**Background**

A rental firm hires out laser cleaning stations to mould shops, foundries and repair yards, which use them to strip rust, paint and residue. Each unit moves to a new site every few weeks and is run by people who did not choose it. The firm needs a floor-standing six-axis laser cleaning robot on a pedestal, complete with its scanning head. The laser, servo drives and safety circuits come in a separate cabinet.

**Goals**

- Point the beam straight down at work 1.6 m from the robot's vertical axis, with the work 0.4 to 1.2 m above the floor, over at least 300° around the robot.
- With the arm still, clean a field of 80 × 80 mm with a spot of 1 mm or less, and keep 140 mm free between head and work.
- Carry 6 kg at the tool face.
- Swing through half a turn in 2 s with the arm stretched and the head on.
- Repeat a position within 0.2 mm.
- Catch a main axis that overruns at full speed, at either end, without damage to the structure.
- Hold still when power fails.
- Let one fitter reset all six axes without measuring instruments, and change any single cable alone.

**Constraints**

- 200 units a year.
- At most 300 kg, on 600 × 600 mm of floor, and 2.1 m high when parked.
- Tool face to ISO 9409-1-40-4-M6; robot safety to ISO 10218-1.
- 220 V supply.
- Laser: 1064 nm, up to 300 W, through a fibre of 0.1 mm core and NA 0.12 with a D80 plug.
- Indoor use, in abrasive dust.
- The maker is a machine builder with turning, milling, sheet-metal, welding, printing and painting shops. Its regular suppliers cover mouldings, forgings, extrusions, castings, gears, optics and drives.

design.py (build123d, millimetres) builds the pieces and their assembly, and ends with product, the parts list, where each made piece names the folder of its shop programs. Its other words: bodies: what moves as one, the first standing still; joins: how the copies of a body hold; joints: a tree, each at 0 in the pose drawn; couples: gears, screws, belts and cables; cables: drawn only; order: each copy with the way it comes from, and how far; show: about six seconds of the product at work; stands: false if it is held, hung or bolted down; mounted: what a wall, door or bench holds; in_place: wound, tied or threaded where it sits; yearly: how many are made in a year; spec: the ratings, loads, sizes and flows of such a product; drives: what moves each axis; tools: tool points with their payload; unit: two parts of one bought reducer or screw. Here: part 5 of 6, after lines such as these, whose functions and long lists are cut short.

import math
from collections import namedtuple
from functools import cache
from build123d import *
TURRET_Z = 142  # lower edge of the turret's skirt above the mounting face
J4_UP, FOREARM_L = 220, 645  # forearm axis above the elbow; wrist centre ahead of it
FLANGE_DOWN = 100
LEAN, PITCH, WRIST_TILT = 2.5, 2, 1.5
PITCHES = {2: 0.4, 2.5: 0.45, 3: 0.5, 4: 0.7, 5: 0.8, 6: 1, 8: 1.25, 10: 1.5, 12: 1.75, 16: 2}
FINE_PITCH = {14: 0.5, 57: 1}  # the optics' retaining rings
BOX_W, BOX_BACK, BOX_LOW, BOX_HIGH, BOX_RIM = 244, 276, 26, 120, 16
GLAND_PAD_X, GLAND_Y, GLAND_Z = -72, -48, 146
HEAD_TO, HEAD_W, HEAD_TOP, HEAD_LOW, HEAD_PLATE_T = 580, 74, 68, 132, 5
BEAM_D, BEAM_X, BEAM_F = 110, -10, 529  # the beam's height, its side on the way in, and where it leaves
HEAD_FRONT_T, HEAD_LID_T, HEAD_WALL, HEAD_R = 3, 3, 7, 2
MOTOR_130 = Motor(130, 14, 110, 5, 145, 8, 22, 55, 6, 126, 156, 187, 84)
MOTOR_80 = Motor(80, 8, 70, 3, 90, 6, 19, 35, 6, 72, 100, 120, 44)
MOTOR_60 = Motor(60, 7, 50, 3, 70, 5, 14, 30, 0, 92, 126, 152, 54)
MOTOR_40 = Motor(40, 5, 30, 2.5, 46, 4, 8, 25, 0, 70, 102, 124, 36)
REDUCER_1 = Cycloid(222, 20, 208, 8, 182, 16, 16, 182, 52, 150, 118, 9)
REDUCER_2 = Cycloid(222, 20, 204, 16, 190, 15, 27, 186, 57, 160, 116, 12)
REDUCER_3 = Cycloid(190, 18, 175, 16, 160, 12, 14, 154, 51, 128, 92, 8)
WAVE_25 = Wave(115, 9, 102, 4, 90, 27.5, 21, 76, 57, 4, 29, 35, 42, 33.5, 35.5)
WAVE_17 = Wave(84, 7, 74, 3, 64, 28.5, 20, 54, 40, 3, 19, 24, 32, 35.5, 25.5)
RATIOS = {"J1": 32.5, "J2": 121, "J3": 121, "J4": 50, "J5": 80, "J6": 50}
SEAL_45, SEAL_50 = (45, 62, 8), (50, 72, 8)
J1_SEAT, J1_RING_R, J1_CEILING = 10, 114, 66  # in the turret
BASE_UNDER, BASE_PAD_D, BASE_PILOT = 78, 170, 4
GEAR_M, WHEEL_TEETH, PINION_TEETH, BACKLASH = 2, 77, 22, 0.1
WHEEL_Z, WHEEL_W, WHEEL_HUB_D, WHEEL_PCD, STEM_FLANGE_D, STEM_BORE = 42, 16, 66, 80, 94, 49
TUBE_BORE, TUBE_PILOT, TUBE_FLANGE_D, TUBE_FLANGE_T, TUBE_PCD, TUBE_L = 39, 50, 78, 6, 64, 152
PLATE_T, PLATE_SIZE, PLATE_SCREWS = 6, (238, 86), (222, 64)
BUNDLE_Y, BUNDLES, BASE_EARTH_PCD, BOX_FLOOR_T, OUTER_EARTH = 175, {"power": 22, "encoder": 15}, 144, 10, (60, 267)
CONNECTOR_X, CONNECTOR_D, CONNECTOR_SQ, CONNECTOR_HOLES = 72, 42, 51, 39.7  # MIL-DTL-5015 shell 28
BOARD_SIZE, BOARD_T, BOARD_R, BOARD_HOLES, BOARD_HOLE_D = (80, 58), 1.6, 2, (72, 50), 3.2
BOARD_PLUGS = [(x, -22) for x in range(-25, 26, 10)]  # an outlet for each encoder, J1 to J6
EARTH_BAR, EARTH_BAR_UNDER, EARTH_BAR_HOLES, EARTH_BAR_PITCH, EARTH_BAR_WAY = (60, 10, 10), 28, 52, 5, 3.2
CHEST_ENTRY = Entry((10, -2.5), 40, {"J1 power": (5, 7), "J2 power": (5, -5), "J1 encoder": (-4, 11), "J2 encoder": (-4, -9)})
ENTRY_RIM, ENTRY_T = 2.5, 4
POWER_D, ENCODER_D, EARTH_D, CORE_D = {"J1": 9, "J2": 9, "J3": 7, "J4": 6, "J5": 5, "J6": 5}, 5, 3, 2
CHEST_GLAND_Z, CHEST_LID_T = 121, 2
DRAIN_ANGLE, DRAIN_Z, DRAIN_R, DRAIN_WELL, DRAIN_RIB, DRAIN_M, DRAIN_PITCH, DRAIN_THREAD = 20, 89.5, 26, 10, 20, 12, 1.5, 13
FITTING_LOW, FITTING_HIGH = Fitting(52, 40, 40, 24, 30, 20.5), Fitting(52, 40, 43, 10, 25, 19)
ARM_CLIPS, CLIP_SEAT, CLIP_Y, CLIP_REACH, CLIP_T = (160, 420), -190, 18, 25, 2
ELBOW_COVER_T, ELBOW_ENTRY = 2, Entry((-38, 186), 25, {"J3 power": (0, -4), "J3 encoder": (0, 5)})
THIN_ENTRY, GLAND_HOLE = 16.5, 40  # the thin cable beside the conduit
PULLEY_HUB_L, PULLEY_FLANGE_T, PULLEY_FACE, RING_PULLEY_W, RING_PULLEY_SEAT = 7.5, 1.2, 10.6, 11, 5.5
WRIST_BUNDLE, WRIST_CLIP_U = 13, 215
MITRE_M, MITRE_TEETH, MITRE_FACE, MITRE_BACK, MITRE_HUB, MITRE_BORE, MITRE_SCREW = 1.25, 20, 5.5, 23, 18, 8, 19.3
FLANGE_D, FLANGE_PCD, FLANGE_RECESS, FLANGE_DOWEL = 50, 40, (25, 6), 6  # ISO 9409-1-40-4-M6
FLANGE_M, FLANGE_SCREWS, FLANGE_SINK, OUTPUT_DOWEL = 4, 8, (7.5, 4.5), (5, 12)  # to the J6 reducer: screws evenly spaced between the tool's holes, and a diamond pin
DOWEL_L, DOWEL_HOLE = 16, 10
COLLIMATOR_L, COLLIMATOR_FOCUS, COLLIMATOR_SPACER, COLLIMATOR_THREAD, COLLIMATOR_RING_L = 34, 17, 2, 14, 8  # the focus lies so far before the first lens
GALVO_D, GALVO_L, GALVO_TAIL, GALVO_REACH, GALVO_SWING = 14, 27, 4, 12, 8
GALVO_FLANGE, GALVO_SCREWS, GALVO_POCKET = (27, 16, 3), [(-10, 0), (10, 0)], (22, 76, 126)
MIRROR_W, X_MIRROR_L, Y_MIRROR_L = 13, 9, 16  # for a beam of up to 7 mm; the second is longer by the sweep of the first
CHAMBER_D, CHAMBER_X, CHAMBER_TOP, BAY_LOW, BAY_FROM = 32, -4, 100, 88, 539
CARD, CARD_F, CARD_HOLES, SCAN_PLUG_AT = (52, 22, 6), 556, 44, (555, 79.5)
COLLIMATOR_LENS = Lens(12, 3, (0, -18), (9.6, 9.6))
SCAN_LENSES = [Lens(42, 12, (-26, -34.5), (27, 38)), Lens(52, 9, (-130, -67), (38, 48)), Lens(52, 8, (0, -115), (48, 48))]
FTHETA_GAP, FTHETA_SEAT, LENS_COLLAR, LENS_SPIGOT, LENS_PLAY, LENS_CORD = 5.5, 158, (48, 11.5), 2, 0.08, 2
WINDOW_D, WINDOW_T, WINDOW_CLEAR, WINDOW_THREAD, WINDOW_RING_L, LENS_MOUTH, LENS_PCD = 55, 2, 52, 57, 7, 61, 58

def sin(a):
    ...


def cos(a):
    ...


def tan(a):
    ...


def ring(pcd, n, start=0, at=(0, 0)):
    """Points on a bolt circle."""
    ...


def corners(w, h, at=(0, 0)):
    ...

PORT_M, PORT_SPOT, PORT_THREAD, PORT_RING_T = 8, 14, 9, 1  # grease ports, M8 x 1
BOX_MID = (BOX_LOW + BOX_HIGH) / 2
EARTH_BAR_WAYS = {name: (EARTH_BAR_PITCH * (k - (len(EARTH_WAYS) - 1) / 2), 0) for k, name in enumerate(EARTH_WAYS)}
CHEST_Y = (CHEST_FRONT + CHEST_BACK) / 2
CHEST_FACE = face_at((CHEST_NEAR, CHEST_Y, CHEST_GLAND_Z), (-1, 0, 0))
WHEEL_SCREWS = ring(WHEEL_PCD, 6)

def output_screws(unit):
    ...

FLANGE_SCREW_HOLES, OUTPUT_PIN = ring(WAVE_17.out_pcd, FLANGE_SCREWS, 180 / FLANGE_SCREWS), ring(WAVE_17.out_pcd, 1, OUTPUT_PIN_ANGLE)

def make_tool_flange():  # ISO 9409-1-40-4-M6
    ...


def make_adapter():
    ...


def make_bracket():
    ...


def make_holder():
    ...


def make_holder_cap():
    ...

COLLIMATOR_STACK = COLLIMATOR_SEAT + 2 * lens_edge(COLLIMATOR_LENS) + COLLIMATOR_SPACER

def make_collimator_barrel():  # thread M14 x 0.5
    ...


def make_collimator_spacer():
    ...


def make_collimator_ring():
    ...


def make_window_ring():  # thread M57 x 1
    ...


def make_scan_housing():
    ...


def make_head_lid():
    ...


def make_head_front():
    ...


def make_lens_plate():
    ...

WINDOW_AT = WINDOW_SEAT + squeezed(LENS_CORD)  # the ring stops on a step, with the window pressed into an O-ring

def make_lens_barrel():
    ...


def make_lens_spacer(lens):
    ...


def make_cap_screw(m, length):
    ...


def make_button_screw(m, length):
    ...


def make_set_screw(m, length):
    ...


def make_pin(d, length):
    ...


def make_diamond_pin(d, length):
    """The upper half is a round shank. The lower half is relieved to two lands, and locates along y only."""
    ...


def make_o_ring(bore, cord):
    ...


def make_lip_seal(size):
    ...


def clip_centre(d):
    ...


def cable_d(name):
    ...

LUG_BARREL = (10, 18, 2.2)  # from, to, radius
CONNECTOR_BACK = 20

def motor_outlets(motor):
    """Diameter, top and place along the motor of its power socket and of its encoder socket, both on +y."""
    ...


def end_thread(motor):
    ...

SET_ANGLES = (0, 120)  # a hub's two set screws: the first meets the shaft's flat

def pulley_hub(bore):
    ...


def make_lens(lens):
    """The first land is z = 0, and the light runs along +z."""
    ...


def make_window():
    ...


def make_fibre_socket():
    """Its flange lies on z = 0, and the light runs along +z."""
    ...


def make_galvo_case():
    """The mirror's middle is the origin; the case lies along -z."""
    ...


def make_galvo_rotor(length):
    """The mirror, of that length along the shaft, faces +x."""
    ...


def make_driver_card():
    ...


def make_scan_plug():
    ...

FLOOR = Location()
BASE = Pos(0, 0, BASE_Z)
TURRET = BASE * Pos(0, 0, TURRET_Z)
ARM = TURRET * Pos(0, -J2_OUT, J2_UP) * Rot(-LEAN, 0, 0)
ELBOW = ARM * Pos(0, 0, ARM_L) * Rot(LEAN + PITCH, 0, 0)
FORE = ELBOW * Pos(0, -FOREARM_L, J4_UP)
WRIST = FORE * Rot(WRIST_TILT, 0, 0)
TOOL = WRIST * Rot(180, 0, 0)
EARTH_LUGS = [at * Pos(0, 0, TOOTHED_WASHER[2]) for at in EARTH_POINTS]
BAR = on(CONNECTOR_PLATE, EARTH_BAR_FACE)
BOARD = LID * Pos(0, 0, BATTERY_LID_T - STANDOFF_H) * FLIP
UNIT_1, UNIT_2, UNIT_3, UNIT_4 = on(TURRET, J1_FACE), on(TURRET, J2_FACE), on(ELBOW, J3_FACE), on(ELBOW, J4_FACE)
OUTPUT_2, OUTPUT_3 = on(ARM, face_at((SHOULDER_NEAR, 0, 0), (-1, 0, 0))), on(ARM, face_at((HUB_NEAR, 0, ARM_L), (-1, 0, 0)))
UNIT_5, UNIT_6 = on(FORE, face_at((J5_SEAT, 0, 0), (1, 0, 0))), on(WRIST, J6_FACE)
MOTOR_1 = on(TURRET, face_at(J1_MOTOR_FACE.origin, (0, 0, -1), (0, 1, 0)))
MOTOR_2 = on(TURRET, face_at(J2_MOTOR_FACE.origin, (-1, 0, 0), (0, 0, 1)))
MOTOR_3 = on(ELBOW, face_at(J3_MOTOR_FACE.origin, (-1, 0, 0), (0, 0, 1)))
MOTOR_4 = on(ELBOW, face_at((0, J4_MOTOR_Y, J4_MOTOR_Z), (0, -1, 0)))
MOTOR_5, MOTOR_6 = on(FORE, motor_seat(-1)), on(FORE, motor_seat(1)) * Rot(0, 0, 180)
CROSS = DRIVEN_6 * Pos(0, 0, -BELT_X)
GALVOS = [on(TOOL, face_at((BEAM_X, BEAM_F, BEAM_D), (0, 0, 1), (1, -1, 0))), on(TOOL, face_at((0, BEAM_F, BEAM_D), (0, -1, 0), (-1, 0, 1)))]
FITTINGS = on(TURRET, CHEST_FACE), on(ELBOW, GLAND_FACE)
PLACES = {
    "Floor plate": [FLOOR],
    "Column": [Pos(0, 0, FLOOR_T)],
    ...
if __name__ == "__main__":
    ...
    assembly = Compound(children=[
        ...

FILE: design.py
        *[at * make_cap_screw(3, 16) for at in PLACES["J6 cap screw"]],  # J6 cap screw
        *[at * make_lip_seal(SEAL_50) for at in PLACES["J6 lip seal"]],  # J6 lip seal
        *[at * make_tool_flange() for at in PLACES["Tool flange"]],  # Tool flange
        *[at * make_cap_screw(FLANGE_M, 20) for at in PLACES["Tool flange screw"]],  # Tool flange screw
        *[at * make_diamond_pin(*OUTPUT_DOWEL) for at in PLACES["Output dowel"]],  # Output dowel
        *[at * make_pin(FLANGE_DOWEL, DOWEL_L) for at in PLACES["Tool dowel"]],  # Tool dowel
        *[at * make_adapter() for at in PLACES["Adapter"]],  # Adapter
        *[at * make_cap_screw(6, 16) for at in PLACES["Adapter screw"]],  # Adapter screw
        *[at * make_bracket() for at in PLACES["Bracket"]],  # Bracket
        *[at * make_cap_screw(6, 25) for at in PLACES["Bracket screw"]],  # Bracket screw
        *[at * make_holder() for at in PLACES["Holder"]],  # Holder
        *[at * make_cap_screw(5, 16) for at in PLACES["Holder screw"]],  # Holder screw
        *[at * make_holder_cap() for at in PLACES["Holder cap"]],  # Holder cap
        *[at * make_cap_screw(4, 16) for at in PLACES["Holder cap screw"]],  # Holder cap screw
        *[at * make_button_screw(3, 6) for at in PLACES["Neck screw"]],  # Neck screw
        *[at * make_fibre_socket() for at in PLACES["Fibre socket"]],  # Fibre socket
        *[at * make_cap_screw(3, 10) for at in PLACES["Socket screw"]],  # Socket screw
        *[at * make_collimator_barrel() for at in PLACES["Collimator barrel"]],  # Collimator barrel
        *[at * make_lens(COLLIMATOR_LENS) for at in PLACES["Collimator lens"]],  # Collimator lens
        *[at * make_collimator_spacer() for at in PLACES["Collimator spacer"]],  # Collimator spacer
        *[at * make_collimator_ring() for at in PLACES["Collimator ring"]],  # Collimator ring
        *[at * make_set_screw(4, 10) for at in PLACES["Holder set screw"]],  # Holder set screw
        *[at * make_scan_housing() for at in PLACES["Scan housing"]],  # Scan housing
        *[at * make_cap_screw(4, 20) for at in PLACES["Head screw"]],  # Head screw
        *[at * make_galvo_case() for at in PLACES["Galvanometer"]],  # Galvanometer
        *[at * make_galvo_rotor(X_MIRROR_L) for at in PLACES["Mirror"]],  # Mirror
        *[at * make_galvo_rotor(Y_MIRROR_L) for at in PLACES["Long mirror"]],  # Long mirror
        *[at * make_cap_screw(2.5, 8) for at in PLACES["Galvanometer screw"]],  # Galvanometer screw
        *[at * make_driver_card() for at in PLACES["Driver card"]],  # Driver card
        *[at * make_cap_screw(2, 6) for at in PLACES["Card screw"]],  # Card screw
        *[at * make_scan_plug() for at in PLACES["Scanner plug"]],  # Scanner plug
        *[at * make_head_lid() for at in PLACES["Head lid"]],  # Head lid
        *[at * make_button_screw(3, 6) for at in PLACES["Head lid screw"]],  # Head lid screw
        *[at * make_head_front() for at in PLACES["Head front"]],  # Head front
        *[at * make_button_screw(3, 6) for at in PLACES["Head front screw"]],  # Head front screw
        *[at * make_lens_plate() for at in PLACES["Lens plate"]],  # Lens plate
        *[at * make_cap_screw(3, 8) for at in PLACES["Lens plate screw"]],  # Lens plate screw
        *[at * make_lens_barrel() for at in PLACES["Lens barrel"]],  # Lens barrel
        *[at * make_cap_screw(3, 8) for at in PLACES["Lens barrel screw"]],  # Lens barrel screw
        *[at * make_lens(SCAN_LENSES[0]) for at in PLACES["First scan lens"]],  # First scan lens
        *[at * make_lens(SCAN_LENSES[1]) for at in PLACES["Second scan lens"]],  # Second scan lens
        *[at * make_lens(SCAN_LENSES[2]) for at in PLACES["Third scan lens"]],  # Third scan lens
        *[at * make_lens_spacer(SCAN_LENSES[1]) for at in PLACES["Lens spacer"]],  # Lens spacer
        *[at * make_lens_spacer(SCAN_LENSES[0]) for at in PLACES["Small lens spacer"]],  # Small lens spacer
        *[at * make_o_ring(SCAN_LENSES[0].d - 2 * LENS_CORD, LENS_CORD) for at in PLACES["Lens O-ring"]],  # Lens O-ring
        *[at * make_o_ring(WINDOW_D - 2 * LENS_CORD, LENS_CORD) for at in PLACES["Window O-ring"]],  # Window O-ring
        *[at * make_window() for at in PLACES["Window"]],  # Window
        *[at * make_window_ring() for at in PLACES["Window ring"]],  # Window ring
    ])


# ---------------------------------------------------------------- the product
S235, IRON, A356, AL, SHEET_AL, C45, GEAR_STEEL = "mild steel S235", "ductile iron", "aluminium A356", "aluminium 6061-T6", "aluminium 5052-H32", "steel C45", "case-hardening steel 16MnCr5"
RED, BLACK, ANODISED, MOTOR_BLACK, ZINC, STEEL = "#f00c10 paint", "#101010 paint", "#1a1416 anodised aluminium", "#201a1c paint", "zinc steel", "bright steel"
SERVO_1500, SERVO_750, SERVO_400, SERVO_150 = (f"AC servo motor 220 V {watts} W, {torque} N m at {rated} rpm, {top} rpm at most, with shaft seal, 24 V brake and 17-bit multi-turn encoder"
                                               for watts, torque, rated, top in ((1500, 7.16, 2000, 4000), (750, 2.39, 3000, 6000), (400, 1.27, 3000, 6000), (150, 0.477, 3000, 6000)))
CYCLOID_1 = "hollow cycloidal reducer 50C with angular-contact main bearings, 32.5 to 1, 490 N m"
CYCLOID_2 = "cycloidal reducer 80E with angular-contact main bearings, 121 to 1, 784 N m"
CYCLOID_3 = "cycloidal reducer 40E with angular-contact main bearings, 121 to 1, 412 N m"
WAVE_4, WAVE_5, WAVE_6 = (f"strain wave reducer with crossed roller bearing, hollow unit {size}, {RATIOS[axis]} to 1, {torque} N m" for size, axis, torque in ((25, "J4", 39), (17, "J5", 22), (17, "J6", 16)))
GALVO = "galvanometer motor 15 V with position detector, slotted flange and scan mirror, of an X-Y pair for a 7 mm beam"


def made(folder, material, finish, **more):
    return {"folder": folder, "material": material, "finish": finish, **more}


def bought(what, material=None, finish=None, grams=None, **more):
    return {key: value for key, value in {"bought": what, "material": material, "finish": finish, "grams": grams, **more}.items() if value}


def thread(m, start, end, male=False, pitch=None):
    return {"male": male, "d": m, "pitch": pitch or {**PITCHES, **FINE_PITCH}[m], "from": start, "to": end}


def threads(m, points, z, depth):
    return [thread(m, (x, y, z), (x, y, z + depth)) for x, y in points]


def hub_threads(m, hub, bore, z):
    return [thread(m, *[(d / 2 * cos(a), d / 2 * sin(a), z) for d in (hub, bore)]) for a in SET_ANGLES]


def pulley_threads(bore):
    return hub_threads(4, pulley_hub(bore), bore, -PULLEY_HUB_L / 2)


def each(*names):
    """The copies of these pieces; a name with its number stands for itself."""
    return [copy for name in names for copy in ([f"{name}-{k + 1}" for k in range(len(PLACES[name]))] if name in PLACES else [name])]


def point(place, at=(0, 0, 0)):
    return [round(v, 4) for v in (place * Pos(*at)).position]


def way(place, along=(0, 0, 1)):
    return [round(v, 6) for v in ((place * Pos(*along)).position - place.position).normalized()]


def put(names, place, travel, along=(0, 0, 1)):
    """One step of the assembly: the pieces come in along an axis of that place."""
    return {"put": each(*([names] if isinstance(names, str) else names)), "from": way(place, along), "travel": travel}


def drive_in(name, travel=None):
    """Screws and fittings come in along their own axis."""
    first = name if name in PLACES else name.rpartition("-")[0]
    return put(name, PLACES[first][0 if name in PLACES else int(name.rpartition("-")[2]) - 1], travel or 30)


def locked(name, hub):
    """The two set screws of the first, second, ... hub."""
    return [drive_in(f"{name}-{2 * hub - k}", 14) for k in (1, 0)]


def group(name, first, *steps):
    return {"group": name, "steps": [{"put": each(*([first] if isinstance(first, str) else first))}, *steps]}


def hinge(name, parent, child, place, along=(0, 0, 1), limits=None):
    return {"name": name, "type": "hinge", "on": parent, "moves": child, "at": point(place), "axis": way(place, along), **({"range": limits} if limits else {})}


def wave_unit(axis):
    return [f"{axis} reducer {part}" for part in ("housing", "output", "input")]


def cycloid_unit(axis):
    return [f"{axis} reducer {part}" for part in ("case", "output", "input")]


def earth_set(k):
    return [f"{name}-{k}" for name in ("Toothed washer", "Earth lug", "Spring washer", "Earth screw")]


def earthed(k, travel=30):
    return [drive_in(copy, travel) for copy in earth_set(k)]


HUB_PLUGS = ["Sealing ring-4", "Grease plug-2", "Sealing ring-5", "Grease plug-3"]
X, Y, DOWN, NEAR, FRONT = (1, 0, 0), (0, 1, 0), (0, 0, -1), (-1, 0, 0), (0, -1, 0)


# ---------------------------------------------------------------- cables
Station = namedtuple("Station", "body at way")
WIDEST_BEND, EARTH_GREEN = 300, "#7aa81e plastic"
CONNECTOR_REAR, BAY_FLOOR = BOX_BACK + PLATE_T - CONNECTOR_BACK, BAY_LOW - CARD[2]
TRUNK_LAY = dict(zip(("J3 power", "J3 encoder", "J4 encoder", "J5 encoder", "J6 encoder", "J4 power", "J5 power", "J6 power"), [(0, 0), *ring(13, 7)]))
EARTH_LAY, = ring(17.4, 1, 77)
TRUNK_X, TRUNK_FOOT, TRUNK_TOP = -7, BASE_UNDER - TUBE_FLANGE_T, BASE_UNDER + TUBE_L - TURRET_Z
LOWER_LOOP, UPPER_LOOP, THIN_LOOP = [(-275, 109, -160), (-329, 56, -87)], [(-303, 22, 600), (-241, -5, 684)], [(-200, -32, 420), (-200, -42, 520), (-198, -52, 640), (-145, -28, 706)]
IN_WAIST = {"J1 power": (11.5, 4.7), "J2 power": (11.5, -4.7), "J1 encoder": (7, 12.5), "J2 encoder": (7, -12.5)}
IN_BUNDLE = {"power": (0, 92, 165, 295, 213, 251), "encoder": range(0, 360, 60)}  # J1 to J6, round the lining of their clip
IN_FOREARM, WRIST_LOOP = dict(zip(("J5 encoder", "J5 power", "J6 encoder", "J6 power"), corners(5.6, 5.6))), (42, 180)
SHEATH_END, BATTERY_LOOP = 8, (42, 232, 150)
GALVO_END = GALVO_REACH + GALVO_L + GALVO_FLANGE[2] + GALVO_TAIL
GALVO_LEADS = [[(BEAM_X, CARD_F - 6, BAY_FLOOR), (BEAM_X, CARD_F - 6, 77), (BEAM_X, BAY_FROM + 2.5, 73), (BEAM_X, BAY_FROM + 2.5, 57), (BEAM_X, BEAM_F, 57), (BEAM_X, BEAM_F, BEAM_D - GALVO_END)],
               [(5, CARD_F, BAY_FLOOR), (5, CARD_F, 74), (0, BEAM_F + GALVO_END - 2, 81), (0, BEAM_F + GALVO_END - 2, BEAM_D - GALVO_D / 2)]]


def via(body, place, *points):
    return [(body, (place * Pos(*at)).position) for at in points]


def bent(points):
    """Stations along a line of points (body, place); each corner is bent as widely as its neighbours allow."""
    legs = [b[1] - a[1] for a, b in zip(points, points[1:])]
    ways = [leg.normalized() for leg in legs]
    turns = [0, *(tan(a.get_angle(b) / 2) for a, b in zip(ways, ways[1:])), 0]
    radii = [min(WIDEST_BEND, 0.98 * leg.length / (a + b + 1e-9)) for leg, a, b in zip(legs, turns, turns[1:])]
    stations = [Station(*points[0], ways[0])]
    for k, (body, at) in enumerate(points[1:-1]):
        reach = min(radii[k:k + 2]) * turns[k + 1]
        stations += [Station(body, at - ways[k] * reach, ways[k]), Station(body, at + ways[k + 1] * reach, ways[k + 1])]
    stations.append(Station(*points[-1], ways[-1]))
    first, *middle, last = stations
    return [first, *(s for s, following in zip(middle, stations[2:]) if min((following.at - s.at).length, (s.at - first.at).length) > 4), last]


def alongside(stations, offset):
    """Stations that keep their place in a bundle as it bends."""
    side, result = Vector(*offset), []
    for before, station in zip([stations[0], *stations], stations):
        axis = before.way.cross(station.way)
        side = side.rotate(Axis((0, 0, 0), axis), before.way.get_angle(station.way)) if axis.length > 1e-6 else side
        result.append(station._replace(at=station.at + side))
    return result


def leaving(station, reach):
    return [(station.body, station.at), (station.body, station.at + station.way * reach)]


def cable(d, *runs, finish="black rubber"):
    stations = [*runs[0], *(station for run in runs[1:] for station in run[1:])]
    return {"d": d, "finish": finish, "through": [[s.body, [round(v, 2) for v in s.at], [round(v, 4) for v in s.way]] for s in stations]}


def in_clip(size, z):
    return CLIP_SEAT - clip_centre(size.conduit), CLIP_Y - CLIP_REACH, z


def hanging(stations):
    """A conduit hangs free where it crosses from one link to the next."""
    return [station for station, following in zip(stations, [*stations[1:], stations[-1]]) if station.body == following.body]


def tube_foot(x, y):
    return Station("frame", (BASE * Pos(x, y, TRUNK_FOOT)).position, Vector(0, 0, 1))


LOWER_CONDUIT = hanging(bent([*via("turret", FITTINGS[0], (0, 0, 0), (0, 0, 67)), *via("turret", ARM, *LOWER_LOOP),
                              *via("lower arm", ARM, in_clip(FITTING_LOW, 122), in_clip(FITTING_LOW, ARM_CLIPS[0] + 15))]))
UPPER_CONDUIT = hanging(bent([*via("lower arm", ARM, in_clip(FITTING_HIGH, ARM_CLIPS[1] - 15), in_clip(FITTING_HIGH, 504), UPPER_LOOP[0]), *via("elbow", ARM, UPPER_LOOP[1]),
                              *via("elbow", FITTINGS[1], (0, 0, 32), (0, 0, 0))]))
IN_CHEST = bent(via("turret", TURRET, (TRUNK_X, 0, TRUNK_TOP - 4), (TRUNK_X, 0, CHEST_GLAND_Z), (-80, CHEST_Y, CHEST_GLAND_Z), CHEST_FACE.origin))
TRUNK_TO_ARM = [tube_foot(TRUNK_X, 0), *IN_CHEST[:-1], *LOWER_CONDUIT]
TRUNK = [*TRUNK_TO_ARM, *UPPER_CONDUIT[:-1], *bent([*leaving(UPPER_CONDUIT[-1], 28), *via("elbow", ELBOW, (-38, GLAND_Y, GLAND_Z + 34))])]


def socket(body, place, motor, kind, reach):
    """The last two points of a cable that plugs into a motor."""
    _, top, z = motor_outlets(motor)[kind == "encoder"]
    return via(body, place, (0, top + reach, z), (0, top, z))


def in_bundle(name, behind):
    """A cable's place so far behind its clip in the connector box; the arm's earth lies amid the power cables."""
    axis, kind = name.split()
    bundle = "encoder" if kind == "encoder" else "power"
    u, v = (0, 0) if kind == "earth" else ring(BUNDLES[kind] - cable_d(name), 1, IN_BUNDLE[kind][int(axis[1]) - 1])[0]
    return u + (CONNECTOR_X if kind == "encoder" else -CONNECTOR_X), BUNDLE_Y + behind, BOX_LOW + BOX_FLOOR_T + clip_centre(BUNDLES[bundle]) + v


def from_bar(way, reach=20):
    """The first two points of a conductor that is clamped in the earth bar."""
    return via("frame", BAR, *[(*EARTH_BAR_WAYS[way], EARTH_BAR[2] + up) for up in (0, reach)])


def from_connector(name, foot):
    """From the back of its connector or from the earth bar, through its clip, and in a slack bend to the foot of the J1 tube."""
    axis, kind = name.split()
    if kind == "earth":
        z, start = 3, from_bar(axis)
    else:
        x, z = ring(22, 6, at=(-CONNECTOR_X if kind == "power" else CONNECTOR_X, 0))[int(axis[1]) - 1]
        start = via("frame", BASE, *[(x, CONNECTOR_REAR - reach, BOX_MID + z) for reach in (0, 20)])
    (u, _, height), low = in_bundle(name, 0), 30 + z
    onward = [in_bundle(name, 0), (u, -70, height), (foot.at.X, -70, low), (foot.at.X, foot.at.Y, low)]
    return [*bent([*start, *via("frame", BASE, in_bundle(name, 30), in_bundle(name, 0))])[:-1], *bent([*via("frame", BASE, *onward), (foot.body, foot.at)])]


def through_entry(body, place, entry, name, before, after):
    """The stations of a cable that passes a cable entry squarely; `before` and `after` are the way to it and from it, each with its reach along the entry's axis."""
    (to, inside), (onward, outside), at = before, after, entry.ways[name]
    return [*bent([*to, *via(body, place, (*at, -inside), (*at, -2 * ENTRY_T))]), *bent([*via(body, place, (*at, ENTRY_T), (*at, outside)), *onward])]


def base_earth_lead():
    end, height = LUG_BARREL[1:]
    return cable(EARTH_D, bent([*from_bar("base", 60), *via("frame", BASE, (-25, 135, 58)), *via("frame", EARTH_LUGS[0], (end + 10, 0, height), (end, 0, height))]), finish=EARTH_GREEN)


def pin_earth_lead():
    """From the lowest pin of the power connector."""
    return cable(CORE_D, bent([*from_bar("pin", 14), *via("frame", BASE, *[(-CONNECTOR_X, CONNECTOR_REAR - reach, BOX_MID - 13.5) for reach in (10, 0)])]), finish=EARTH_GREEN)


def earth_core(axis):
    """A power cable's sheath ends at the clip, and its earth core goes on to the bar."""
    return cable(CORE_D, bent([*from_bar(axis), *via("frame", BASE, *[in_bundle(f"{axis} power", behind) for behind in (25, SHEATH_END)])]), finish=EARTH_GREEN)


def battery_lead(k):
    """An encoder cable's battery pair goes on from the clip to its own outlet, in a loop that lets the lid be drawn out."""
    name, (x, y), (aside, turn, front), height = f"J{k + 1} encoder", BOARD_PLUGS[k], BATTERY_LOOP, 47 + 3 * k
    loop = [(x, front, height), (aside, front, height), (aside, turn, height), (CONNECTOR_X - 4, turn, height), in_bundle(name, 28), in_bundle(name, SHEATH_END)]
    return cable(CORE_D, bent([*via("frame", BOARD, (x, y, BOARD_T), (x, y, 40)), *via("frame", BASE, *loop)]))


def arm_earth_lead():
    """The lower arm carries no motor, so it has a lead of its own."""
    trunk, (end, height) = alongside(TRUNK_TO_ARM, EARTH_LAY), LUG_BARREL[1:]
    rest = bent([*leaving(trunk[-1], 15), *via("lower arm", EARTH_LUGS[2], (end + 15, 0, height), (end, 0, height))])
    return cable(EARTH_D, from_connector("arm earth", trunk[0]), trunk, rest, finish=EARTH_GREEN)


def waist_cable(name):
    """J1 and J2: up the tube and out through the chest's lid."""
    axis, kind = name.split()
    foot, end = tube_foot(*IN_WAIST[name]), socket("turret", MOTOR_1 if axis == "J1" else MOTOR_2, MOTOR_130, kind, 34)
    rise, *beside = {"J1 power": [45, (125, 10, 200)], "J1 encoder": [70, (102, 20, 266)], "J2 power": [60], "J2 encoder": [40, (127, -10, 240)]}[name]
    below = via("turret", TURRET, *[(*IN_WAIST[name], z) for z in (TRUNK_TOP - 4, TRUNK_TOP + 14)])
    return cable(cable_d(name), from_connector(name, foot),
                 [foot, *through_entry("turret", PLACES["Chest grommet"][0], CHEST_ENTRY, name, (below, 20), ([*via("turret", TURRET, *beside), *end], rise))])


def to_j3_motor(name, start):
    """Over the J4 tube, out through the entry in the elbow's cover, and down past the J4 motor."""
    kind, x = name.split()[1], -ELBOW_ENTRY.at[0]
    apart = ELBOW_ENTRY.ways[name][1]
    return through_entry("elbow", PLACES["Elbow grommet"][0], ELBOW_ENTRY, name, ([*start, *via("elbow", ELBOW, (x, -42, 246 + apart))], 40),
                         ([*via("elbow", ELBOW, (x + 10, 70 + 2 * apart, 85)), *socket("elbow", MOTOR_3, MOTOR_80, kind, 56)], 34 + 2 * apart))


def to_wrist_motor(name, start):
    """Along the J4 axis to the clip at the bridge's front, so that the twist has a long way, and back to the motor."""
    (axis, kind), (x, h), (wide, front) = name.split(), IN_FOREARM[name], WRIST_LOOP
    clip, aside = via("forearm", FORE, (x, WRIST_CLIP_U, h)), math.copysign(wide, x)
    loop = via("forearm", FORE, (x, front, h), (aside, front, h), (aside, WRIST_CLIP_U, h))
    return [*bent([*start, *via("elbow", ELBOW, (x, -55, J4_UP + h)), *clip])[:-1], *bent([*clip, *loop, *socket("forearm", MOTOR_5 if axis == "J5" else MOTOR_6, MOTOR_40, kind, 32)])]


def arm_cable(name):
    """J3 to J6: up the tube, through both conduits, and on from the elbow. The J3 encoder's runs beside the upper conduit."""
    axis, kind = name.split()
    trunk = alongside(TRUNK_TO_ARM if name == "J3 encoder" else TRUNK, TRUNK_LAY[name])
    if name == "J3 encoder":
        rest = to_j3_motor(name, [*leaving(trunk[-1], 60), *via("lower arm", ARM, *THIN_LOOP[:2]), *via("elbow", ARM, *THIN_LOOP[2:]),
                                  *via("elbow", FITTINGS[1], *[(THIN_ENTRY, 0, z) for z in (28, -16, -34)]), *via("elbow", ELBOW, (-38, -30, 232))])
    elif axis == "J3":
        rest = to_j3_motor(name, leaving(trunk[-1], 62))
    elif axis == "J4":
        rest = bent([*leaving(trunk[-1], 26), *socket("elbow", MOTOR_4, MOTOR_60, kind, 38)])
    else:
        rest = to_wrist_motor(name, leaving(trunk[-1], 22))
    return cable(cable_d(name), from_connector(name, trunk[0]), trunk, rest)


CABLES = [
    cable(FITTING_LOW.conduit, LOWER_CONDUIT, finish="#1c0c0c plastic"), cable(FITTING_HIGH.conduit, UPPER_CONDUIT, finish="#2a2024 plastic"),
    *[waist_cable(name) for name in IN_WAIST], *[arm_cable(name) for name in TRUNK_LAY],
    pin_earth_lead(), base_earth_lead(), arm_earth_lead(), *[earth_core(axis) for axis in POWER_D], *[battery_lead(k) for k in range(len(BOARD_PLUGS))],
    # in the head: plug to card, and from the card a coil lead and a detector lead to each galvanometer
    cable(3, bent(via("tool", TOOL, *[(x, *SCAN_PLUG_AT) for x in (HEAD_W / 2 - HEAD_WALL, 26)], (20, CARD_F, 83), (16, CARD_F, 83)))),
    *[cable(1.8, bent(via("tool", TOOL * Pos(apart, 0, 0), *lead))) for apart in (-1.3, 1.3) for lead in GALVO_LEADS],
]

product = {
    "name": "Six-axis laser cleaning robot",
    "yearly": 200,

    "pieces": {
        "Floor plate": made("floor_plate", S235, BLACK),
        "Column": made("column", S235, BLACK),
        "Rib": made("rib", S235, BLACK),
        "Top plate": made("top_plate", S235, BLACK),
        "Anchor": bought("anchor stud M16, the part above the floor", "steel", ZINC, 60, threads=[thread(16, (0, 0, 38), (0, 0, 0), True)]),
        "Anchor washer": bought("ISO7089 M16", finish=ZINC),
        "Anchor nut": bought("ISO4032 M16", finish=ZINC),
        "Levelling screw": bought("ISO4017 M12x25", finish=ZINC),
        "Base dowel": bought("ISO2338 10x30"),
        "Base": made("base", IRON, BLACK),
        "Deck plug": bought("ISO4026 M8x8"),
        "Base washer": bought("ISO7089 M16", finish=BLACK),
        "Base bolt": bought("ISO4762 M16x40", finish=BLACK),
        "Stop rod": bought("induction-hardened and ground shaft 25 f7, 42CrMo4, cut 236 long", "hardened steel", "blackened steel", 900),
        "Stop rod screw": bought("ISO4026 M6x10"),
        "Stop slide": made("stop_slide", C45, "blackened steel"),
        "Waist buffer": bought("polyurethane tube 50 x 25.5, 95 Shore A, cut 80 long", "polyurethane rubber", "black rubber", 135),
        "Drain plug": bought("taper screw plug DIN 906 M12x1.5", "steel", ZINC, 7, threads=[thread(DRAIN_M, (0, 0, 0), (0, 0, -10), True, DRAIN_PITCH)]),
        "Output O-ring": bought("ORING 66x3.5"),
        "Power clip": bought("P-clip 22 mm, band 15 wide, rubber-lined, long leg, M6", "steel", ZINC, 16),
        "Encoder clip": bought("P-clip 15 mm, band 15 wide, rubber-lined, long leg, M6", "steel", ZINC, 12),
        "Bundle screw": bought("ISO4017 M6x12"),
        "Connector plate": made("connector_plate", S235, BLACK),
        "Connector plate screw": bought("ISO4762 M5x16"),
        "Power connector": bought("round connector MIL-DTL-5015 shell 28, 37 rear-release crimp pins size 16, 500 V 13 A a pin", "aluminium", "#5a5f48 paint", 110),
        "Encoder connector": bought("round connector MIL-DTL-5015 shell 28, 37 rear-release crimp pins size 16, keyed W, 13 A a pin", "aluminium", "#5a5f48 paint", 110),
        "Connector screw": bought("ISO4762 M4x8"),
        "Earth bar": bought("earth terminal bar 60 x 10 x 10, nine screw terminals for 0.5 to 4 mm2, two holes for M4", "brass", "brass", 42),
        "Earth bar washer": bought("serrated lock washer M4, DIN 6798 A, 4.3 x 8 x 0.5", "spring steel", ZINC, 0.15),
        "Earth bar screw": bought("ISO4762 M4x16"),
        "Earth screw": bought("ISO7380 M5x10"),
        "Earth lug": bought("crimp eye M5 for 2.5 to 4 mm2", "copper", "tin", 1.8),
        "Toothed washer": bought("serrated lock washer M5, DIN 6798 A, 5.3 x 10 x 0.6", "spring steel", ZINC, 0.3),
        "Spring washer": bought("spring lock washer M5, DIN 127 B, 5.1 x 9.2 x 1.2", "spring steel", ZINC, 0.4),
        "Battery lid": made("battery_lid", S235, BLACK),
        "Battery lid screw": bought("ISO7380 M4x6"),
        "Standoff": bought("STANDOFF M3x8"),
        "Battery board": made("battery_board", "FR4", "green plastic"),
        "Board screw": bought("ISO7380 M3x6"),
        "Cell holder": bought("battery holder 1 x AA for boards", "PP", "black plastic", 5),
        "Cell": bought("primary cell ER14505, size AA, 3.6 V", "steel", "#5b3f9e plastic", 18),
        "J1 tube": made("j1_tube", C45, "blackened steel"),
        "J1 tube O-ring": bought("ORING 46x2.5"),
        "J1 tube screw": bought("ISO4762 M5x16"),
        "J1 reducer case": bought(CYCLOID_1, "alloy steel", STEEL, 6200),
        "J1 reducer output": bought(CYCLOID_1, "alloy steel", STEEL, 7300, threads=threads(10, output_screws(REDUCER_1), REDUCER_1.out_z, -20)),
        "J1 O-ring": bought("ORING 178x2.5"),
        "J1 case screw": bought("ISO4762 M8x40"),
        "J1 output screw": bought("ISO4762 M10x40"),
        "Turret": made("turret", IRON, RED),
        "J1 reducer input": bought(CYCLOID_1, "alloy steel", STEEL, 1100, threads=threads(5, WHEEL_SCREWS, J1_SEAT - WHEEL_Z, 12)),
        "J1 wheel": made("j1_wheel", GEAR_STEEL, STEEL),
        "J1 wheel screw": bought("ISO4762 M5x25"),
        "J1 bearing inner": bought("thin section bearing 60 x 78 x 10, radial, 11.4 kN", "bearing steel", STEEL, 40),
        "J1 bearing outer": bought("thin section bearing 60 x 78 x 10, radial, 11.4 kN", "bearing steel", STEEL, 65),
        "J1 lip seal": bought("rotary shaft seal 45 x 62 x 8, type A, nbr", "rubber NBR", "black rubber", 18),
        "Main motor": bought(SERVO_1500, "aluminium", MOTOR_BLACK, 6400),
        "Main motor rotor": bought(SERVO_1500, "steel", STEEL, 2200, threads=threads(end_thread(MOTOR_130), [(0, 0)], MOTOR_130.shaft_l, -16)),
        "J1 motor screw": bought("ISO4762 M8x30"),
        "Motor O-ring": bought("ORING 110x2.5"),
        "J1 pinion": made("j1_pinion", GEAR_STEEL, STEEL),
        "Pinion washer": bought("large washer ISO 7094 M8, 9 x 28 x 3", "steel", ZINC, 13),
        "Pinion screw": bought("ISO7380 M8x16"),
        "Chest lid": made("chest_lid", S235, RED),
        "Chest screw": bought("ISO7380 M4x8", finish=RED),
        "Chest grommet": bought("split sealing grommet with cable grip, IP54, for a 40 mm hole, 2 mm panel, two 9 and two 5 mm cables", "rubber", "black rubber", 14, flexible=True),
        "Lower fitting": bought("split flanged fitting for 30 mm conduit, with cable clamp", "PA6", "black plastic", 35),
        "Lower fitting screw": bought("ISO4762 M5x12", finish=BLACK),
        "J2 reducer case": bought(CYCLOID_2, "alloy steel", RED, 5600),
        "J2 reducer output": bought(CYCLOID_2, "alloy steel", STEEL, 7000, threads=threads(10, output_screws(REDUCER_2), REDUCER_2.out_z, -20)),
        "J2 O-ring": bought("ORING 186x2.5"),
        "J2 case screw": bought("ISO4762 M8x40", finish=RED),
        "J2 reducer input": bought(CYCLOID_2, "alloy steel", STEEL, 500),
        "J2 input screw": bought("ISO4762 M8x50"),
        "J2 motor screw": bought("ISO4762 M8x25"),
        "Buffer": bought("polyurethane block buffer 48 x 42 x 70, 95 Shore A, on a steel plate, counterbored for two M6", "polyurethane rubber", "#d81414 plastic", 200),
        "Elbow buffer": bought("polyurethane block buffer 30 x 38 x 36, 95 Shore A, on a steel plate, counterbored for two M6", "polyurethane rubber", "#d81414 plastic", 68),
        "Buffer screw": bought("ISO4762 M6x12"),
        "Grease nipple": bought("grease nipple M8x1, DIN 71412 A, straight", "steel", ZINC, 4, threads=[thread(PORT_M, (0, 0, 0), (0, 0, -5.5), True, 1)]),
        "Sealing ring": bought("flat sealing ring DIN 7603 A 8 x 12 x 1", "copper", "copper", 0.5),
        "Grease plug": bought("screw plug DIN 908 M8x1", "steel", ZINC, 5, threads=[thread(PORT_M, (0, 0, 0), (0, 0, -8), True, 1)]),
        "Relief fitting": bought("grease relief fitting M8x1", "steel", RED, 70, threads=[thread(PORT_M, (0, 0, 0), (0, 0, -8), True, 1)]),
        "Lower arm": made("lower_arm", IRON, RED),
        "J2 output screw": bought("ISO4762 M10x30", finish=RED),
        "J3 output screw": bought("ISO4762 M10x30", finish=RED),
        "Lower clip": bought("P-clip 30 mm, band 15 wide, rubber-lined, long leg, M6", "steel", ZINC, 20),
        "Upper clip": bought("P-clip 25 mm, band 15 wide, rubber-lined, long leg, M6", "steel", ZINC, 18),
        "Clip screw": bought("ISO4762 M6x12"),
        "Arm cover": made("arm_cover", S235, RED),
        "Arm cover screw": bought("ISO7380 M5x8", finish=RED),
        "J3 reducer case": bought(CYCLOID_3, "alloy steel", RED, 4100),
        "J3 reducer output": bought(CYCLOID_3, "alloy steel", STEEL, 4900, threads=threads(10, output_screws(REDUCER_3), REDUCER_3.out_z, -20)),
        "J3 O-ring": bought("ORING 156x2.5"),
        "J3 case screw": bought("ISO4762 M8x35", finish=RED),
        "Elbow": made("elbow", A356, RED),
        "J3 reducer input": bought(CYCLOID_3, "alloy steel", STEEL, 300),
        "J3 input screw": bought("ISO4762 M6x40"),
        "J3 motor": bought(SERVO_750, "aluminium", RED, 2200),
        "J3 motor rotor": bought(SERVO_750, "steel", STEEL, 700, threads=threads(end_thread(MOTOR_80), [(0, 0)], MOTOR_80.shaft_l, -16)),
        "J3 motor screw": bought("ISO4762 M6x16"),
        "J3 motor O-ring": bought("ORING 70x1.5"),
        "Upper fitting": bought("split flanged fitting for 25 mm conduit, with cable clamp and a side entry", "PA6", RED, 25),
        "Upper fitting screw": bought("ISO4762 M5x12", finish=RED),
        "J4 reducer housing": bought(WAVE_4, "alloy steel", "grey steel", 1450),
        "J4 reducer output": bought(WAVE_4, "bearing steel", STEEL, 450, threads=threads(WAVE_25.out_m, ring(WAVE_25.out_pcd, 12), WAVE_25.out_z, -2.5 * WAVE_25.out_m)),
        "J4 reducer input": bought(WAVE_4, "alloy steel", STEEL, 200, threads=threads(3, ring(WAVE_25.in_pcd, 6), -WAVE_25.in_z, 5.5)),
        "J4 housing screw": bought("ISO4762 M4x20"),
        "J4 pulley": made("j4_pulley", AL, "aluminium"),
        "J4 pulley screw": bought("ISO4762 M3x10"),
        "J4 motor plate": made("j4_motor_plate", S235, ZINC),
        "J4 motor": bought(SERVO_400, "aluminium", MOTOR_BLACK, 1300),
        "J4 motor rotor": bought(SERVO_400, "steel", STEEL, 400),
        "J4 motor screw": bought("ISO4762 M5x12"),
        "J4 plate screw": bought("ISO4762 M5x16"),
        "J4 motor pulley": bought("timing pulley HTD 5M, 30 teeth, 9 mm belt, bore 14", "aluminium 6061", "aluminium", 60, threads=pulley_threads(14)),
        "J4 belt": bought("timing belt round-tooth 5 mm, 9 wide, endless, 350 long, 70 teeth", "rubber", "black rubber", 12, flexible=True),
        "Elbow cover": made("elbow_cover", SHEET_AL, RED),
        "Elbow cover screw": bought("ISO7380 M4x10", finish=RED),
        "Elbow grommet": bought("split sealing grommet with cable grip, IP54, for a 25 mm hole, 2 mm panel, a 7 and a 5 mm cable", "rubber", "black rubber", 6, flexible=True),
        "Motor gasket": made("motor_gasket", "rubber", "black rubber"),
        "J4 flange": made("j4_flange", C45, "blackened steel"),
        "J4 flange screw": bought("ISO4762 M4x16"),
        "J4 tube": made("j4_tube", "acetal (POM)", "white plastic"),
        "J4 tube screw": bought("ISO7380 M3x8"),
        "Forearm": made("forearm", A356, RED),
        "Forearm dowel": bought("ISO2338 6x16"),
        "Forearm washer": bought("conical spring washer M6, DIN 6796, 6.4 x 14 x 1.5, free height 2, drawn flat", "spring steel", BLACK, 1.4),
        "Forearm screw": bought("ISO4762 M6x30", finish=BLACK),
        "Fork plug": bought("ISO4026 M8x10"),
        "Wrist clip": bought("P-clip 13 mm, band 15 wide, rubber-lined, long leg, M6", "steel", ZINC, 11),
        "Wrist clip screw": bought("ISO4762 M6x16"),
        "Bridge plate": made("bridge_plate", SHEET_AL, RED),
        "Bridge screw": bought("ISO7380 M4x8", finish=RED),
        "Wrist motor plate": made("wrist_motor_plate", S235, ZINC),
        "Wrist motor": bought(SERVO_150, "aluminium", MOTOR_BLACK, 640),
        "Wrist motor rotor": bought(SERVO_150, "steel", STEEL, 160),
        "Wrist motor screw": bought("ISO4762 M4x10"),
        "Wrist plate screw": bought("ISO4762 M5x12"),
        "J5 motor pulley": bought("timing pulley HTD 5M, 30 teeth, 9 mm belt, bore 8", "aluminium 6061", "aluminium", 65, threads=pulley_threads(8)),
        "J6 motor pulley": bought("timing pulley HTD 5M, 20 teeth, 9 mm belt, bore 8", "aluminium 6061", "aluminium", 28, threads=pulley_threads(8)),
        "Cross pulley": bought("timing pulley HTD 5M, 20 teeth, 9 mm belt, bore 10", "aluminium 6061", "aluminium", 26, threads=pulley_threads(10)),
        "Pulley set screw": bought("ISO4026 M4x5"),
        "J5 belt": bought("timing belt round-tooth 5 mm, 9 wide, endless, 650 long, 130 teeth", "rubber", "black rubber", 22, flexible=True),
        "J6 belt": bought("timing belt round-tooth 5 mm, 9 wide, endless, 700 long, 140 teeth", "rubber", "black rubber", 24, flexible=True),
        "Near cover": made("near_cover", A356, RED),
        "Far cover": made("far_cover", A356, RED),
        "Near cover screw": bought("ISO4762 M4x16", finish=RED),
        "Far cover screw": bought("ISO4762 M4x16", finish=RED),
        "J5 ring": made("j5_ring", AL, "aluminium"),
        "J5 ring screw": bought("ISO4762 M4x16"),
        "J5 reducer housing": bought(WAVE_5, "alloy steel", "grey steel", 700),
        "J5 reducer output": bought(WAVE_5, "bearing steel", STEEL, 210, threads=threads(WAVE_17.out_m, ring(WAVE_17.out_pcd, 12), WAVE_17.out_z, -2.5 * WAVE_17.out_m)),
        "J5 reducer input": bought(WAVE_5, "alloy steel", STEEL, 90, threads=threads(3, ring(WAVE_17.in_pcd, 6), -WAVE_17.in_z, 5.5)),
        "J5 housing screw": bought("ISO4762 M3x16"),
        "J5 pulley": made("j5_pulley", AL, "aluminium"),
        "J5 pulley screw": bought("ISO4762 M3x10"),
        "Wrist": made("wrist", A356, RED),
        "J5 output screw": bought("ISO4762 M3x12"),
        "Trunnion": made("trunnion", AL, "aluminium"),
        "Trunnion screw": bought("ISO4762 M3x25"),
        "Fork bearing inner": bought("thin section bearing 65 x 85 x 10, radial, 11.9 kN", "bearing steel", STEEL, 48),
        "Fork bearing outer": bought("thin section bearing 65 x 85 x 10, radial, 11.9 kN", "bearing steel", STEEL, 77),
        "Cross shaft": made("cross_shaft", C45, "blackened steel"),
        "Cross bearing inner": bought("BEARING 6900"),
        "Cross bearing outer": bought("BEARING 6900"),
        "Shim": bought("shim ring DIN 988 10 x 16 x 1", "steel", STEEL, 1),
        "Mitre gear": bought("mitre gear, module 1.25, 20 teeth, bore 8, carburised", "case-hardened steel", STEEL, 24, threads=hub_threads(3, MITRE_HUB, MITRE_BORE, MITRE_SCREW)),
        "Mitre set screw": bought("ISO4026 M3x5"),
        "J6 reducer housing": bought(WAVE_6, "alloy steel", "grey steel", 700),
        "J6 reducer output": bought(WAVE_6, "bearing steel", STEEL, 210, threads=threads(FLANGE_M, FLANGE_SCREW_HOLES, WAVE_17.out_z, -2.5 * FLANGE_M)),
        "J6 reducer input": bought(WAVE_6, "alloy steel", STEEL, 90, threads=threads(3, ring(WAVE_17.in_pcd, 6), -WAVE_17.in_z, 5.5)),
        "J6 housing screw": bought("ISO4762 M3x12"),
        "Gear stub": made("gear_stub", C45, "blackened steel"),
        "Stub screw": bought("ISO4762 M3x10"),
        "J6 cap": made("j6_cap", AL, ANODISED),
        "J6 cap screw": bought("ISO4762 M3x16"),
        "J6 lip seal": bought("rotary shaft seal 50 x 72 x 8, type A, nbr", "rubber NBR", "black rubber", 24),
        "Tool flange": made("tool_flange", C45, "blackened steel"),
        "Tool flange screw": bought("ISO4762 M4x20"),
        "Output dowel": bought("diamond locating pin 5 x 12, hardened and ground, press-fit shank 5 m6 x 6, head 5 f7", "hardened steel", STEEL, 1.5),
        "Tool dowel": bought("ISO2338 6x16"),
        "Adapter": made("adapter", AL, ANODISED),
        "Adapter screw": bought("ISO4762 M6x16"),
        "Bracket": made("bracket", AL, ANODISED),
        "Bracket screw": bought("ISO4762 M6x25", finish=BLACK),
        "Holder": made("holder", AL, ANODISED),
        "Holder screw": bought("ISO4762 M5x16", finish=BLACK),
        "Holder cap": made("holder_cap", AL, ANODISED),
        "Holder cap screw": bought("ISO4762 M4x16", finish=BLACK),
        "Neck screw": bought("ISO7380 M3x6", finish=ZINC),
        "Fibre socket": bought("flanged fibre socket D80, M11 x 1 coupling, 1064 nm, 300 W, for a 100 um fibre of NA 0.12, which bridges the plug's interlock rings", "stainless steel", "blackened steel", 26),
        "Collimator barrel": made("collimator_barrel", AL, ANODISED, threads=[thread(COLLIMATOR_THREAD, (0, 0, COLLIMATOR_L), (0, 0, COLLIMATOR_STACK + 2))]),
        "Socket screw": bought("ISO4762 M3x10", finish=BLACK),
        "Collimator lens": bought("plano-convex lens 12, f 40, coated for 1064 nm", "fused silica glass", "clear", 0.7),
        "Collimator spacer": made("collimator_spacer", AL, ANODISED),
        "Collimator ring": made("collimator_ring", AL, ANODISED, threads=[thread(COLLIMATOR_THREAD, (0, 0, 2), (0, 0, COLLIMATOR_RING_L), True)]),
        "Holder set screw": bought("ISO4026 M4x10"),
        "Scan housing": made("scan_housing", AL, ANODISED),
        "Head screw": bought("ISO4762 M4x20"),
        "Galvanometer": bought(GALVO, "steel", "blackened steel", 32),
        "Mirror": bought(GALVO, "steel", "chrome", 3),
        "Long mirror": bought(GALVO, "steel", "chrome", 3),
        "Galvanometer screw": bought("ISO4762 M2.5x8"),
        "Driver card": bought("two-axis galvanometer driver card, 15 V 2 A, XY2-100", "FR4", "green plastic", 14),
        "Card screw": bought("ISO4762 M2x6"),
        "Scanner plug": bought("panel plug M12, 17 pins, 30 V 1.5 A a pin", "brass", "blackened steel", 14, threads=[thread(12, (0, 0, 0), (0, 0, -HEAD_WALL), True, 1)]),
        "Head lid": made("head_lid", AL, ANODISED),
        "Head lid screw": bought("ISO7380 M3x6", finish=BLACK),
        "Head front": made("head_front", SHEET_AL, ANODISED),
        "Head front screw": bought("ISO7380 M3x6", finish=BLACK),
        "Lens plate": made("lens_plate", AL, ANODISED),
        "Lens plate screw": bought("ISO4762 M3x8", finish=BLACK),
        "Lens barrel": made("lens_barrel", AL, ANODISED, threads=[thread(WINDOW_THREAD, (0, 0, WINDOW_AT + WINDOW_T + 8), (0, 0, WINDOW_AT + WINDOW_T + 2))]),
        "Lens barrel screw": bought("ISO4762 M3x8"),
        "First scan lens": bought("meniscus lens 42, radii 26 and 34.5, 12 thick, coated for 1064 nm", "fused silica glass", "clear", 35),
        "Second scan lens": bought("meniscus lens 52, radii 130 and 67, 9 thick, coated for 1064 nm", "fused silica glass", "clear", 35),
        "Third scan lens": bought("plano-convex lens 52, radius 115, 8 thick, coated for 1064 nm", "fused silica glass", "clear", 31),
        "Lens spacer": made("lens_spacer", AL, ANODISED),
        "Small lens spacer": made("small_lens_spacer", AL, ANODISED),
        "Lens O-ring": bought("ORING 38x2"),
        "Window O-ring": bought("ORING 51x2"),
        "Window": bought("protective window 55 x 2, coated for 1064 nm", "fused silica glass", "clear", 10),
        "Window ring": made("window_ring", AL, ANODISED, threads=[thread(WINDOW_THREAD, (0, 0, 2), (0, 0, WINDOW_RING_L), True)]),
    },
    "bodies": {
        "frame": each("Floor plate", "Column", "Rib", "Top plate", "Anchor", "Anchor washer", "Anchor nut", "Levelling screw", "Base dowel", "Base", "Base washer",
            "Base bolt", "Stop rod", "Stop rod screw", "Stop slide", "Waist buffer", "Drain plug", "Output O-ring-1", "Power clip", "Encoder clip", "Bundle screw", "Connector plate",
            "Connector plate screw", "Power connector", "Encoder connector", "Connector screw", "Earth bar", "Earth bar washer", "Earth bar screw", *earth_set(1), *earth_set(2),
            *each("Deck plug")[:4], "Battery lid", "Battery lid screw", "Standoff", "Battery board", "Board screw", "Cell holder", "Cell", "J1 tube", "J1 tube O-ring", "J1 tube screw", "J1 reducer output", "J1 output screw"),
        "lower arm": each("Output O-ring-2", "Output O-ring-3", "J2 reducer output", "Lower arm", "J2 output screw", "J3 output screw", "Lower clip", "Upper clip", "Clip screw",
            "Arm cover", "Arm cover screw", "J3 reducer output", "Elbow buffer", *each("Buffer screw")[2:], *earth_set(3), *HUB_PLUGS),
        "turret": each("J1 reducer case", "J1 O-ring", "J1 case screw", "Turret", "J1 bearing outer", "J1 lip seal", "Main motor", "J1 motor screw", "Motor O-ring",
            "Chest lid", "Chest screw", "Chest grommet", "Lower fitting", "Lower fitting screw", "J2 reducer case", "J2 O-ring", "J2 case screw",
            "J2 motor screw", "Buffer", *each("Buffer screw")[:2], "Grease nipple-1", "Grease nipple-2", "Sealing ring-1", "Sealing ring-2", "Grease plug-1", "Relief fitting-1", *each("Deck plug")[4:]),
        "J1 wheel": each("J1 reducer input", "J1 wheel", "J1 wheel screw", "J1 bearing inner"),
        "J1 rotor": each("Main motor rotor-1", "J1 pinion", "Pinion washer", "Pinion screw"),
        "J2 rotor": each("Main motor rotor-2", "J2 reducer input", "J2 input screw"),
        "elbow": each("Grease nipple-3", "Sealing ring-3", "Relief fitting-2", "J3 reducer case", "J3 O-ring", "J3 case screw", "Elbow", "J3 motor",
            "J3 motor screw", "J3 motor O-ring", "Upper fitting", "Upper fitting screw", "J4 reducer housing", "J4 housing screw", "J4 motor plate", "J4 motor",
            "J4 motor screw", "J4 plate screw", "J4 belt", "Elbow cover", "Elbow cover screw", "Elbow grommet", "Motor gasket"),
        "J3 rotor": each("J3 reducer input", "J3 input screw", "J3 motor rotor"),
        "forearm": each("J4 reducer output", "J4 flange", "J4 flange screw", "J4 tube", "J4 tube screw", "Forearm", "Forearm screw", "Fork plug", "Bridge plate", "Bridge screw",
            "Wrist motor plate", "Wrist motor", "Wrist motor screw", "Wrist plate screw", "J5 belt", "J6 belt", "Near cover", "Far cover", "Near cover screw",
            "Far cover screw", "J5 ring", "J5 ring screw", "J5 reducer housing", "J5 housing screw", "Fork bearing outer", "Forearm dowel", "Forearm washer", "Wrist clip", "Wrist clip screw"),
        "J4 input": each("J4 reducer input", "J4 pulley", "J4 pulley screw"),
        "J4 rotor": each("J4 motor rotor", "J4 motor pulley", "Pulley set screw-1", "Pulley set screw-2"),
        "J5 rotor": each("Wrist motor rotor-1", "J5 motor pulley", "Pulley set screw-3", "Pulley set screw-4"),
        "J6 rotor": each("Wrist motor rotor-2", "J6 motor pulley", "Pulley set screw-5", "Pulley set screw-6"),
        "J6 cross shaft": each("Cross pulley", "Pulley set screw-7", "Pulley set screw-8", "Cross shaft", "Cross bearing inner", "Shim", "Mitre gear-1", "Mitre set screw-1",
            "Mitre set screw-2"),
        "wrist": each("J5 reducer output", "Wrist", "J5 output screw", "Trunnion", "Trunnion screw", "Fork bearing inner", "Cross bearing outer", "J6 reducer housing",
            "J6 housing screw", "J6 cap", "J6 cap screw", "J6 lip seal"),
        "J5 input": each("J5 reducer input", "J5 pulley", "J5 pulley screw"),
        "J6 input": each("Mitre gear-2", "Mitre set screw-3", "Mitre set screw-4", "J6 reducer input", "Gear stub", "Stub screw"),
        "tool": each("J6 reducer output", "Tool flange", "Tool flange screw", "Output dowel", "Tool dowel", "Adapter", "Adapter screw", "Bracket", "Bracket screw", "Holder", "Holder screw",
            "Holder cap", "Holder cap screw", "Neck screw", "Fibre socket", "Socket screw", "Collimator barrel", "Collimator lens", "Collimator spacer", "Collimator ring", "Holder set screw",
            "Scan housing", "Head screw", "Galvanometer", "Galvanometer screw", "Driver card", "Card screw", "Scanner plug", "Head lid", "Head lid screw",
            "Head front", "Head front screw", "Lens plate", "Lens plate screw", "Lens barrel", "Lens barrel screw", "First scan lens", "Second scan lens",
            "Third scan lens", "Lens spacer", "Small lens spacer", "Lens O-ring", "Window O-ring", "Window", "Window ring"),
        "X mirror": each("Mirror"),
        "Y mirror": each("Long mirror"),
    },
    "joins": [
        ["Column-1", "Floor plate-1", "weld"], ["Column-1", "Top plate-1", "weld"], *[[rib, "Column-1", "weld"] for rib in each("Rib")],  # MIG fillet welds
        *[[pin, "Top plate-1", "press"] for pin in each("Base dowel")],
        *[[pin, "Adapter-1", "press"] for pin in each("Tool dowel")[:3]], *[[pin, "Holder-1", "press"] for pin in each("Tool dowel")[3:]], ["Forearm dowel-1", "J4 flange-1", "press"],
        *[[standoff, "Battery lid-1", "press"] for standoff in each("Standoff")],
        ["Output dowel-1", "Tool flange-1", "press"],
        *[[holder, "Battery board-1", "solder"] for holder in each("Cell holder")], *[[cell, holder, "snap"] for cell, holder in zip(each("Cell"), each("Cell holder"))],
        ["J1 lip seal-1", "Turret-1", "press"], ["J1 bearing inner-1", "J1 reducer input-1", "press"],
        ["Chest grommet-1", "Chest lid-1", "snap"], ["Elbow grommet-1", "Elbow cover-1", "snap"], ["Motor gasket-1", "Elbow cover-1", "glue"],
        ["J6 lip seal-1", "J6 cap-1", "press"],
        ["Fork bearing inner-1", "Trunnion-1", "press"],
        *[[race, "Trunnion-1", "press"] for race in each("Cross bearing outer")], *[[race, "Cross shaft-1", "glue"] for race in each("Cross bearing inner")],  # retaining compound
    ],
    # Cap screws are class 12.9 with medium thread locker, earth screws have lock washers; plugs and grease nipples have thread sealant, covers a flange sealant; gears run in grease
    # J1 has a stop for both ways, J2 and J3 a back stop, each just past the range; the other ends, and the long bracket's clearance to the arm, are the controller's limits.
    "joints": [
        hinge("J1", "frame", "turret", TURRET, limits=[-170, 170]),
        hinge("J2", "turret", "lower arm", OUTPUT_2, DOWN, [LEAN - 85, LEAN + 155]),
        hinge("J3", "lower arm", "elbow", OUTPUT_3, DOWN, [-95, 75]),
        hinge("J4", "elbow", "forearm", UNIT_4, limits=[-210, 210]),
        hinge("J5", "forearm", "wrist", WRIST, X, [-130 - 90 - WRIST_TILT, 130 - 90 - WRIST_TILT]),
        hinge("J6", "wrist", "tool", UNIT_6, limits=[-2700, 2700]),
        hinge("J1 wheel", "turret", "J1 wheel", TURRET),
        hinge("J1 rotor", "turret", "J1 rotor", MOTOR_1, DOWN),
        hinge("J2 rotor", "turret", "J2 rotor", MOTOR_2, DOWN),
        hinge("J3 rotor", "elbow", "J3 rotor", MOTOR_3, DOWN),
        hinge("J4 input", "elbow", "J4 input", UNIT_4),
        hinge("J4 rotor", "elbow", "J4 rotor", MOTOR_4),
        hinge("J5 input", "forearm", "J5 input", UNIT_5),
        hinge("J5 rotor", "forearm", "J5 rotor", MOTOR_5, DOWN),
        hinge("J6 input", "wrist", "J6 input", UNIT_6),
        hinge("J6 cross shaft", "wrist", "J6 cross shaft", CROSS),
        hinge("J6 rotor", "forearm", "J6 rotor", MOTOR_6),
        hinge("scan X", "tool", "X mirror", GALVOS[0], limits=[-GALVO_SWING, GALVO_SWING]),
        hinge("scan Y", "tool", "Y mirror", GALVOS[1], limits=[-GALVO_SWING, GALVO_SWING]),
    ],
    "couples": [
        {"follows": "J1 wheel", "drive": "J1", "ratio": RATIOS["J1"], "between": ["J1 reducer input-1", "J1 reducer output-1"], "unit": True},
        {"follows": "J1 rotor", "drive": "J1 wheel", "ratio": -WHEEL_TEETH / PINION_TEETH, "between": ["J1 pinion-1", "J1 wheel-1"]},
        {"follows": "J2 rotor", "drive": "J2", "ratio": RATIOS["J2"], "between": ["J2 reducer input-1", "J2 reducer output-1"], "unit": True},
        {"follows": "J3 rotor", "drive": "J3", "ratio": -RATIOS["J3"], "between": ["J3 reducer input-1", "J3 reducer output-1"], "unit": True},
        *[{"follows": f"{axis} input", "drive": axis, "ratio": -RATIOS[axis], "between": [f"{axis} reducer input-1", f"{axis} reducer output-1"], "unit": True} for axis in ("J4", "J5", "J6")],
        {"follows": "J4 rotor", "drive": "J4 input", "between": ["J4 motor pulley-1", "J4 pulley-1"], "belt": "J4 belt-1"},
        {"follows": "J5 rotor", "drive": "J5 input", "between": ["J5 motor pulley-1", "J5 pulley-1"], "belt": "J5 belt-1"},
        {"follows": "J6 cross shaft", "drive": "J6 input", "ratio": -1, "between": ["Mitre gear-1", "Mitre gear-2"]},
        {"follows": "J6 rotor", "drive": "J6 cross shaft", "between": ["J6 motor pulley-1", "Cross pulley-1"], "belt": "J6 belt-1"},
    ],
    # rated: the motor's torque through its gearing at 80 % (cycloidal) or 70 % (strain wave), or the reducer's rating where that is less
    "drives": [
        {"joint": "J1", "by": ["Main motor-1", "Main motor rotor-1"], "rated": 490, "peak": 1225, "speed": 140, "brake": True},
        {"joint": "J2", "by": ["Main motor-2", "Main motor rotor-2"], "rated": 690, "peak": 1960, "speed": 160, "brake": True},
        {"joint": "J3", "by": ["J3 motor-1", "J3 motor rotor-1"], "rated": 230, "peak": 690, "speed": 170, "brake": True},
        {"joint": "J4", "by": ["J4 motor-1", "J4 motor rotor-1"], "rated": 39, "peak": 98, "speed": 450, "brake": True},
        {"joint": "J5", "by": ["Wrist motor-1", "Wrist motor rotor-1"], "rated": 22, "peak": 43, "speed": 375, "brake": True},
        {"joint": "J6", "by": ["Wrist motor-2", "Wrist motor rotor-2"], "rated": 15.8, "peak": 34, "speed": 550, "brake": True, "with": "J5"},
        *[{"joint": f"scan {axis}", "by": [case, mirror], "rated": 0.005, "peak": 0.02, "speed": 3000} for axis, case, mirror in zip("XY", each("Galvanometer"), each("Mirror", "Long mirror"))],
    ],
    "tools": [{"on": "Tool flange-1", "at": point(TOOL, (0, 0, FLANGE_DOWN)), "payload_kg": 6}],
    # Rails, all fused in the cabinet, whose two-channel stop relay cuts the drives, drops the brakes and opens the laser's interlock:
    #   servo outputs, 220 V three-phase, peak 24 A (J1, J2, on two cores and two pins a phase), 13 A (J3), 8.4 A (J4), 5 A (J5, J6): 24 pins of the power connector, one power cable to each motor
    #   brakes, 24 V 2.9 A in all: 12 pins of the power connector, a pair in each power cable
    #   encoders, 5 V 0.9 A and RS-485: 30 pins of the encoder connector (four cores and the screen of each), one encoder cable to each motor
    #   turn counts, 3.6 V 0.6 mA: six keyed outlets on the battery board, one for the battery pair of each encoder cable
    #   earth: a 4 mm2 lead from the cabinet to the screw outside the base, and the power connector's last pin, which a 1.5 mm2 lead joins to the earth bar on the bare connector plate;
    #     from the bar a 2.5 mm2 lead each to the eyes on the base and the lower arm, and a core in each power cable to the motor's case and its link
    #   Every crimp pin and every terminal takes one conductor.
    #   scanner, +-15 V 2 A and XY2-100: scanner plug on the head, its lead to the driver card, a coil lead and a detector lead to each galvanometer
    #   laser interlock, 24 V: a loop in the fibre's own sheath, closed only while its plug is screwed home in the fibre socket
    # The laser's fibre and the scanner's cable come with the cabinet in a sleeve, whose holders screw to turret, elbow, forearm and bracket; the holder cap clamps the cable,
    # and the screw in its neck takes the screen. With them fitted the controller holds J4 to +-150 and J6 to +-160, short of where the head would meet the elbow.
    # A motor's cable is fed in from its plug's end, and its crimp pins, earth core or battery plug are put in last, so each can be changed alone.
    "cables": CABLES,
    # O-rings are stretched into their grooves; belts are laid on slack and tensioned in the slots; cables are pulled before the covers go on
    "order": [
        {"put": ["Floor plate-1"]}, put("Column", FLOOR, 20), put("Rib", FLOOR, 100), put("Top plate", FLOOR, 20),
        drive_in("Levelling screw"), put("Anchor", FLOOR, 30), put("Anchor washer", FLOOR, 30), put("Anchor nut", FLOOR, 30), put("Base dowel", FLOOR, 30),
        group("J1 unit", cycloid_unit("J1"), {"put": each("J1 O-ring"), "in_place": "opened"}, put("J1 wheel", TURRET, 40), drive_in("J1 wheel screw"),
              put(["J1 bearing inner", "J1 bearing outer"], TURRET, 20)),
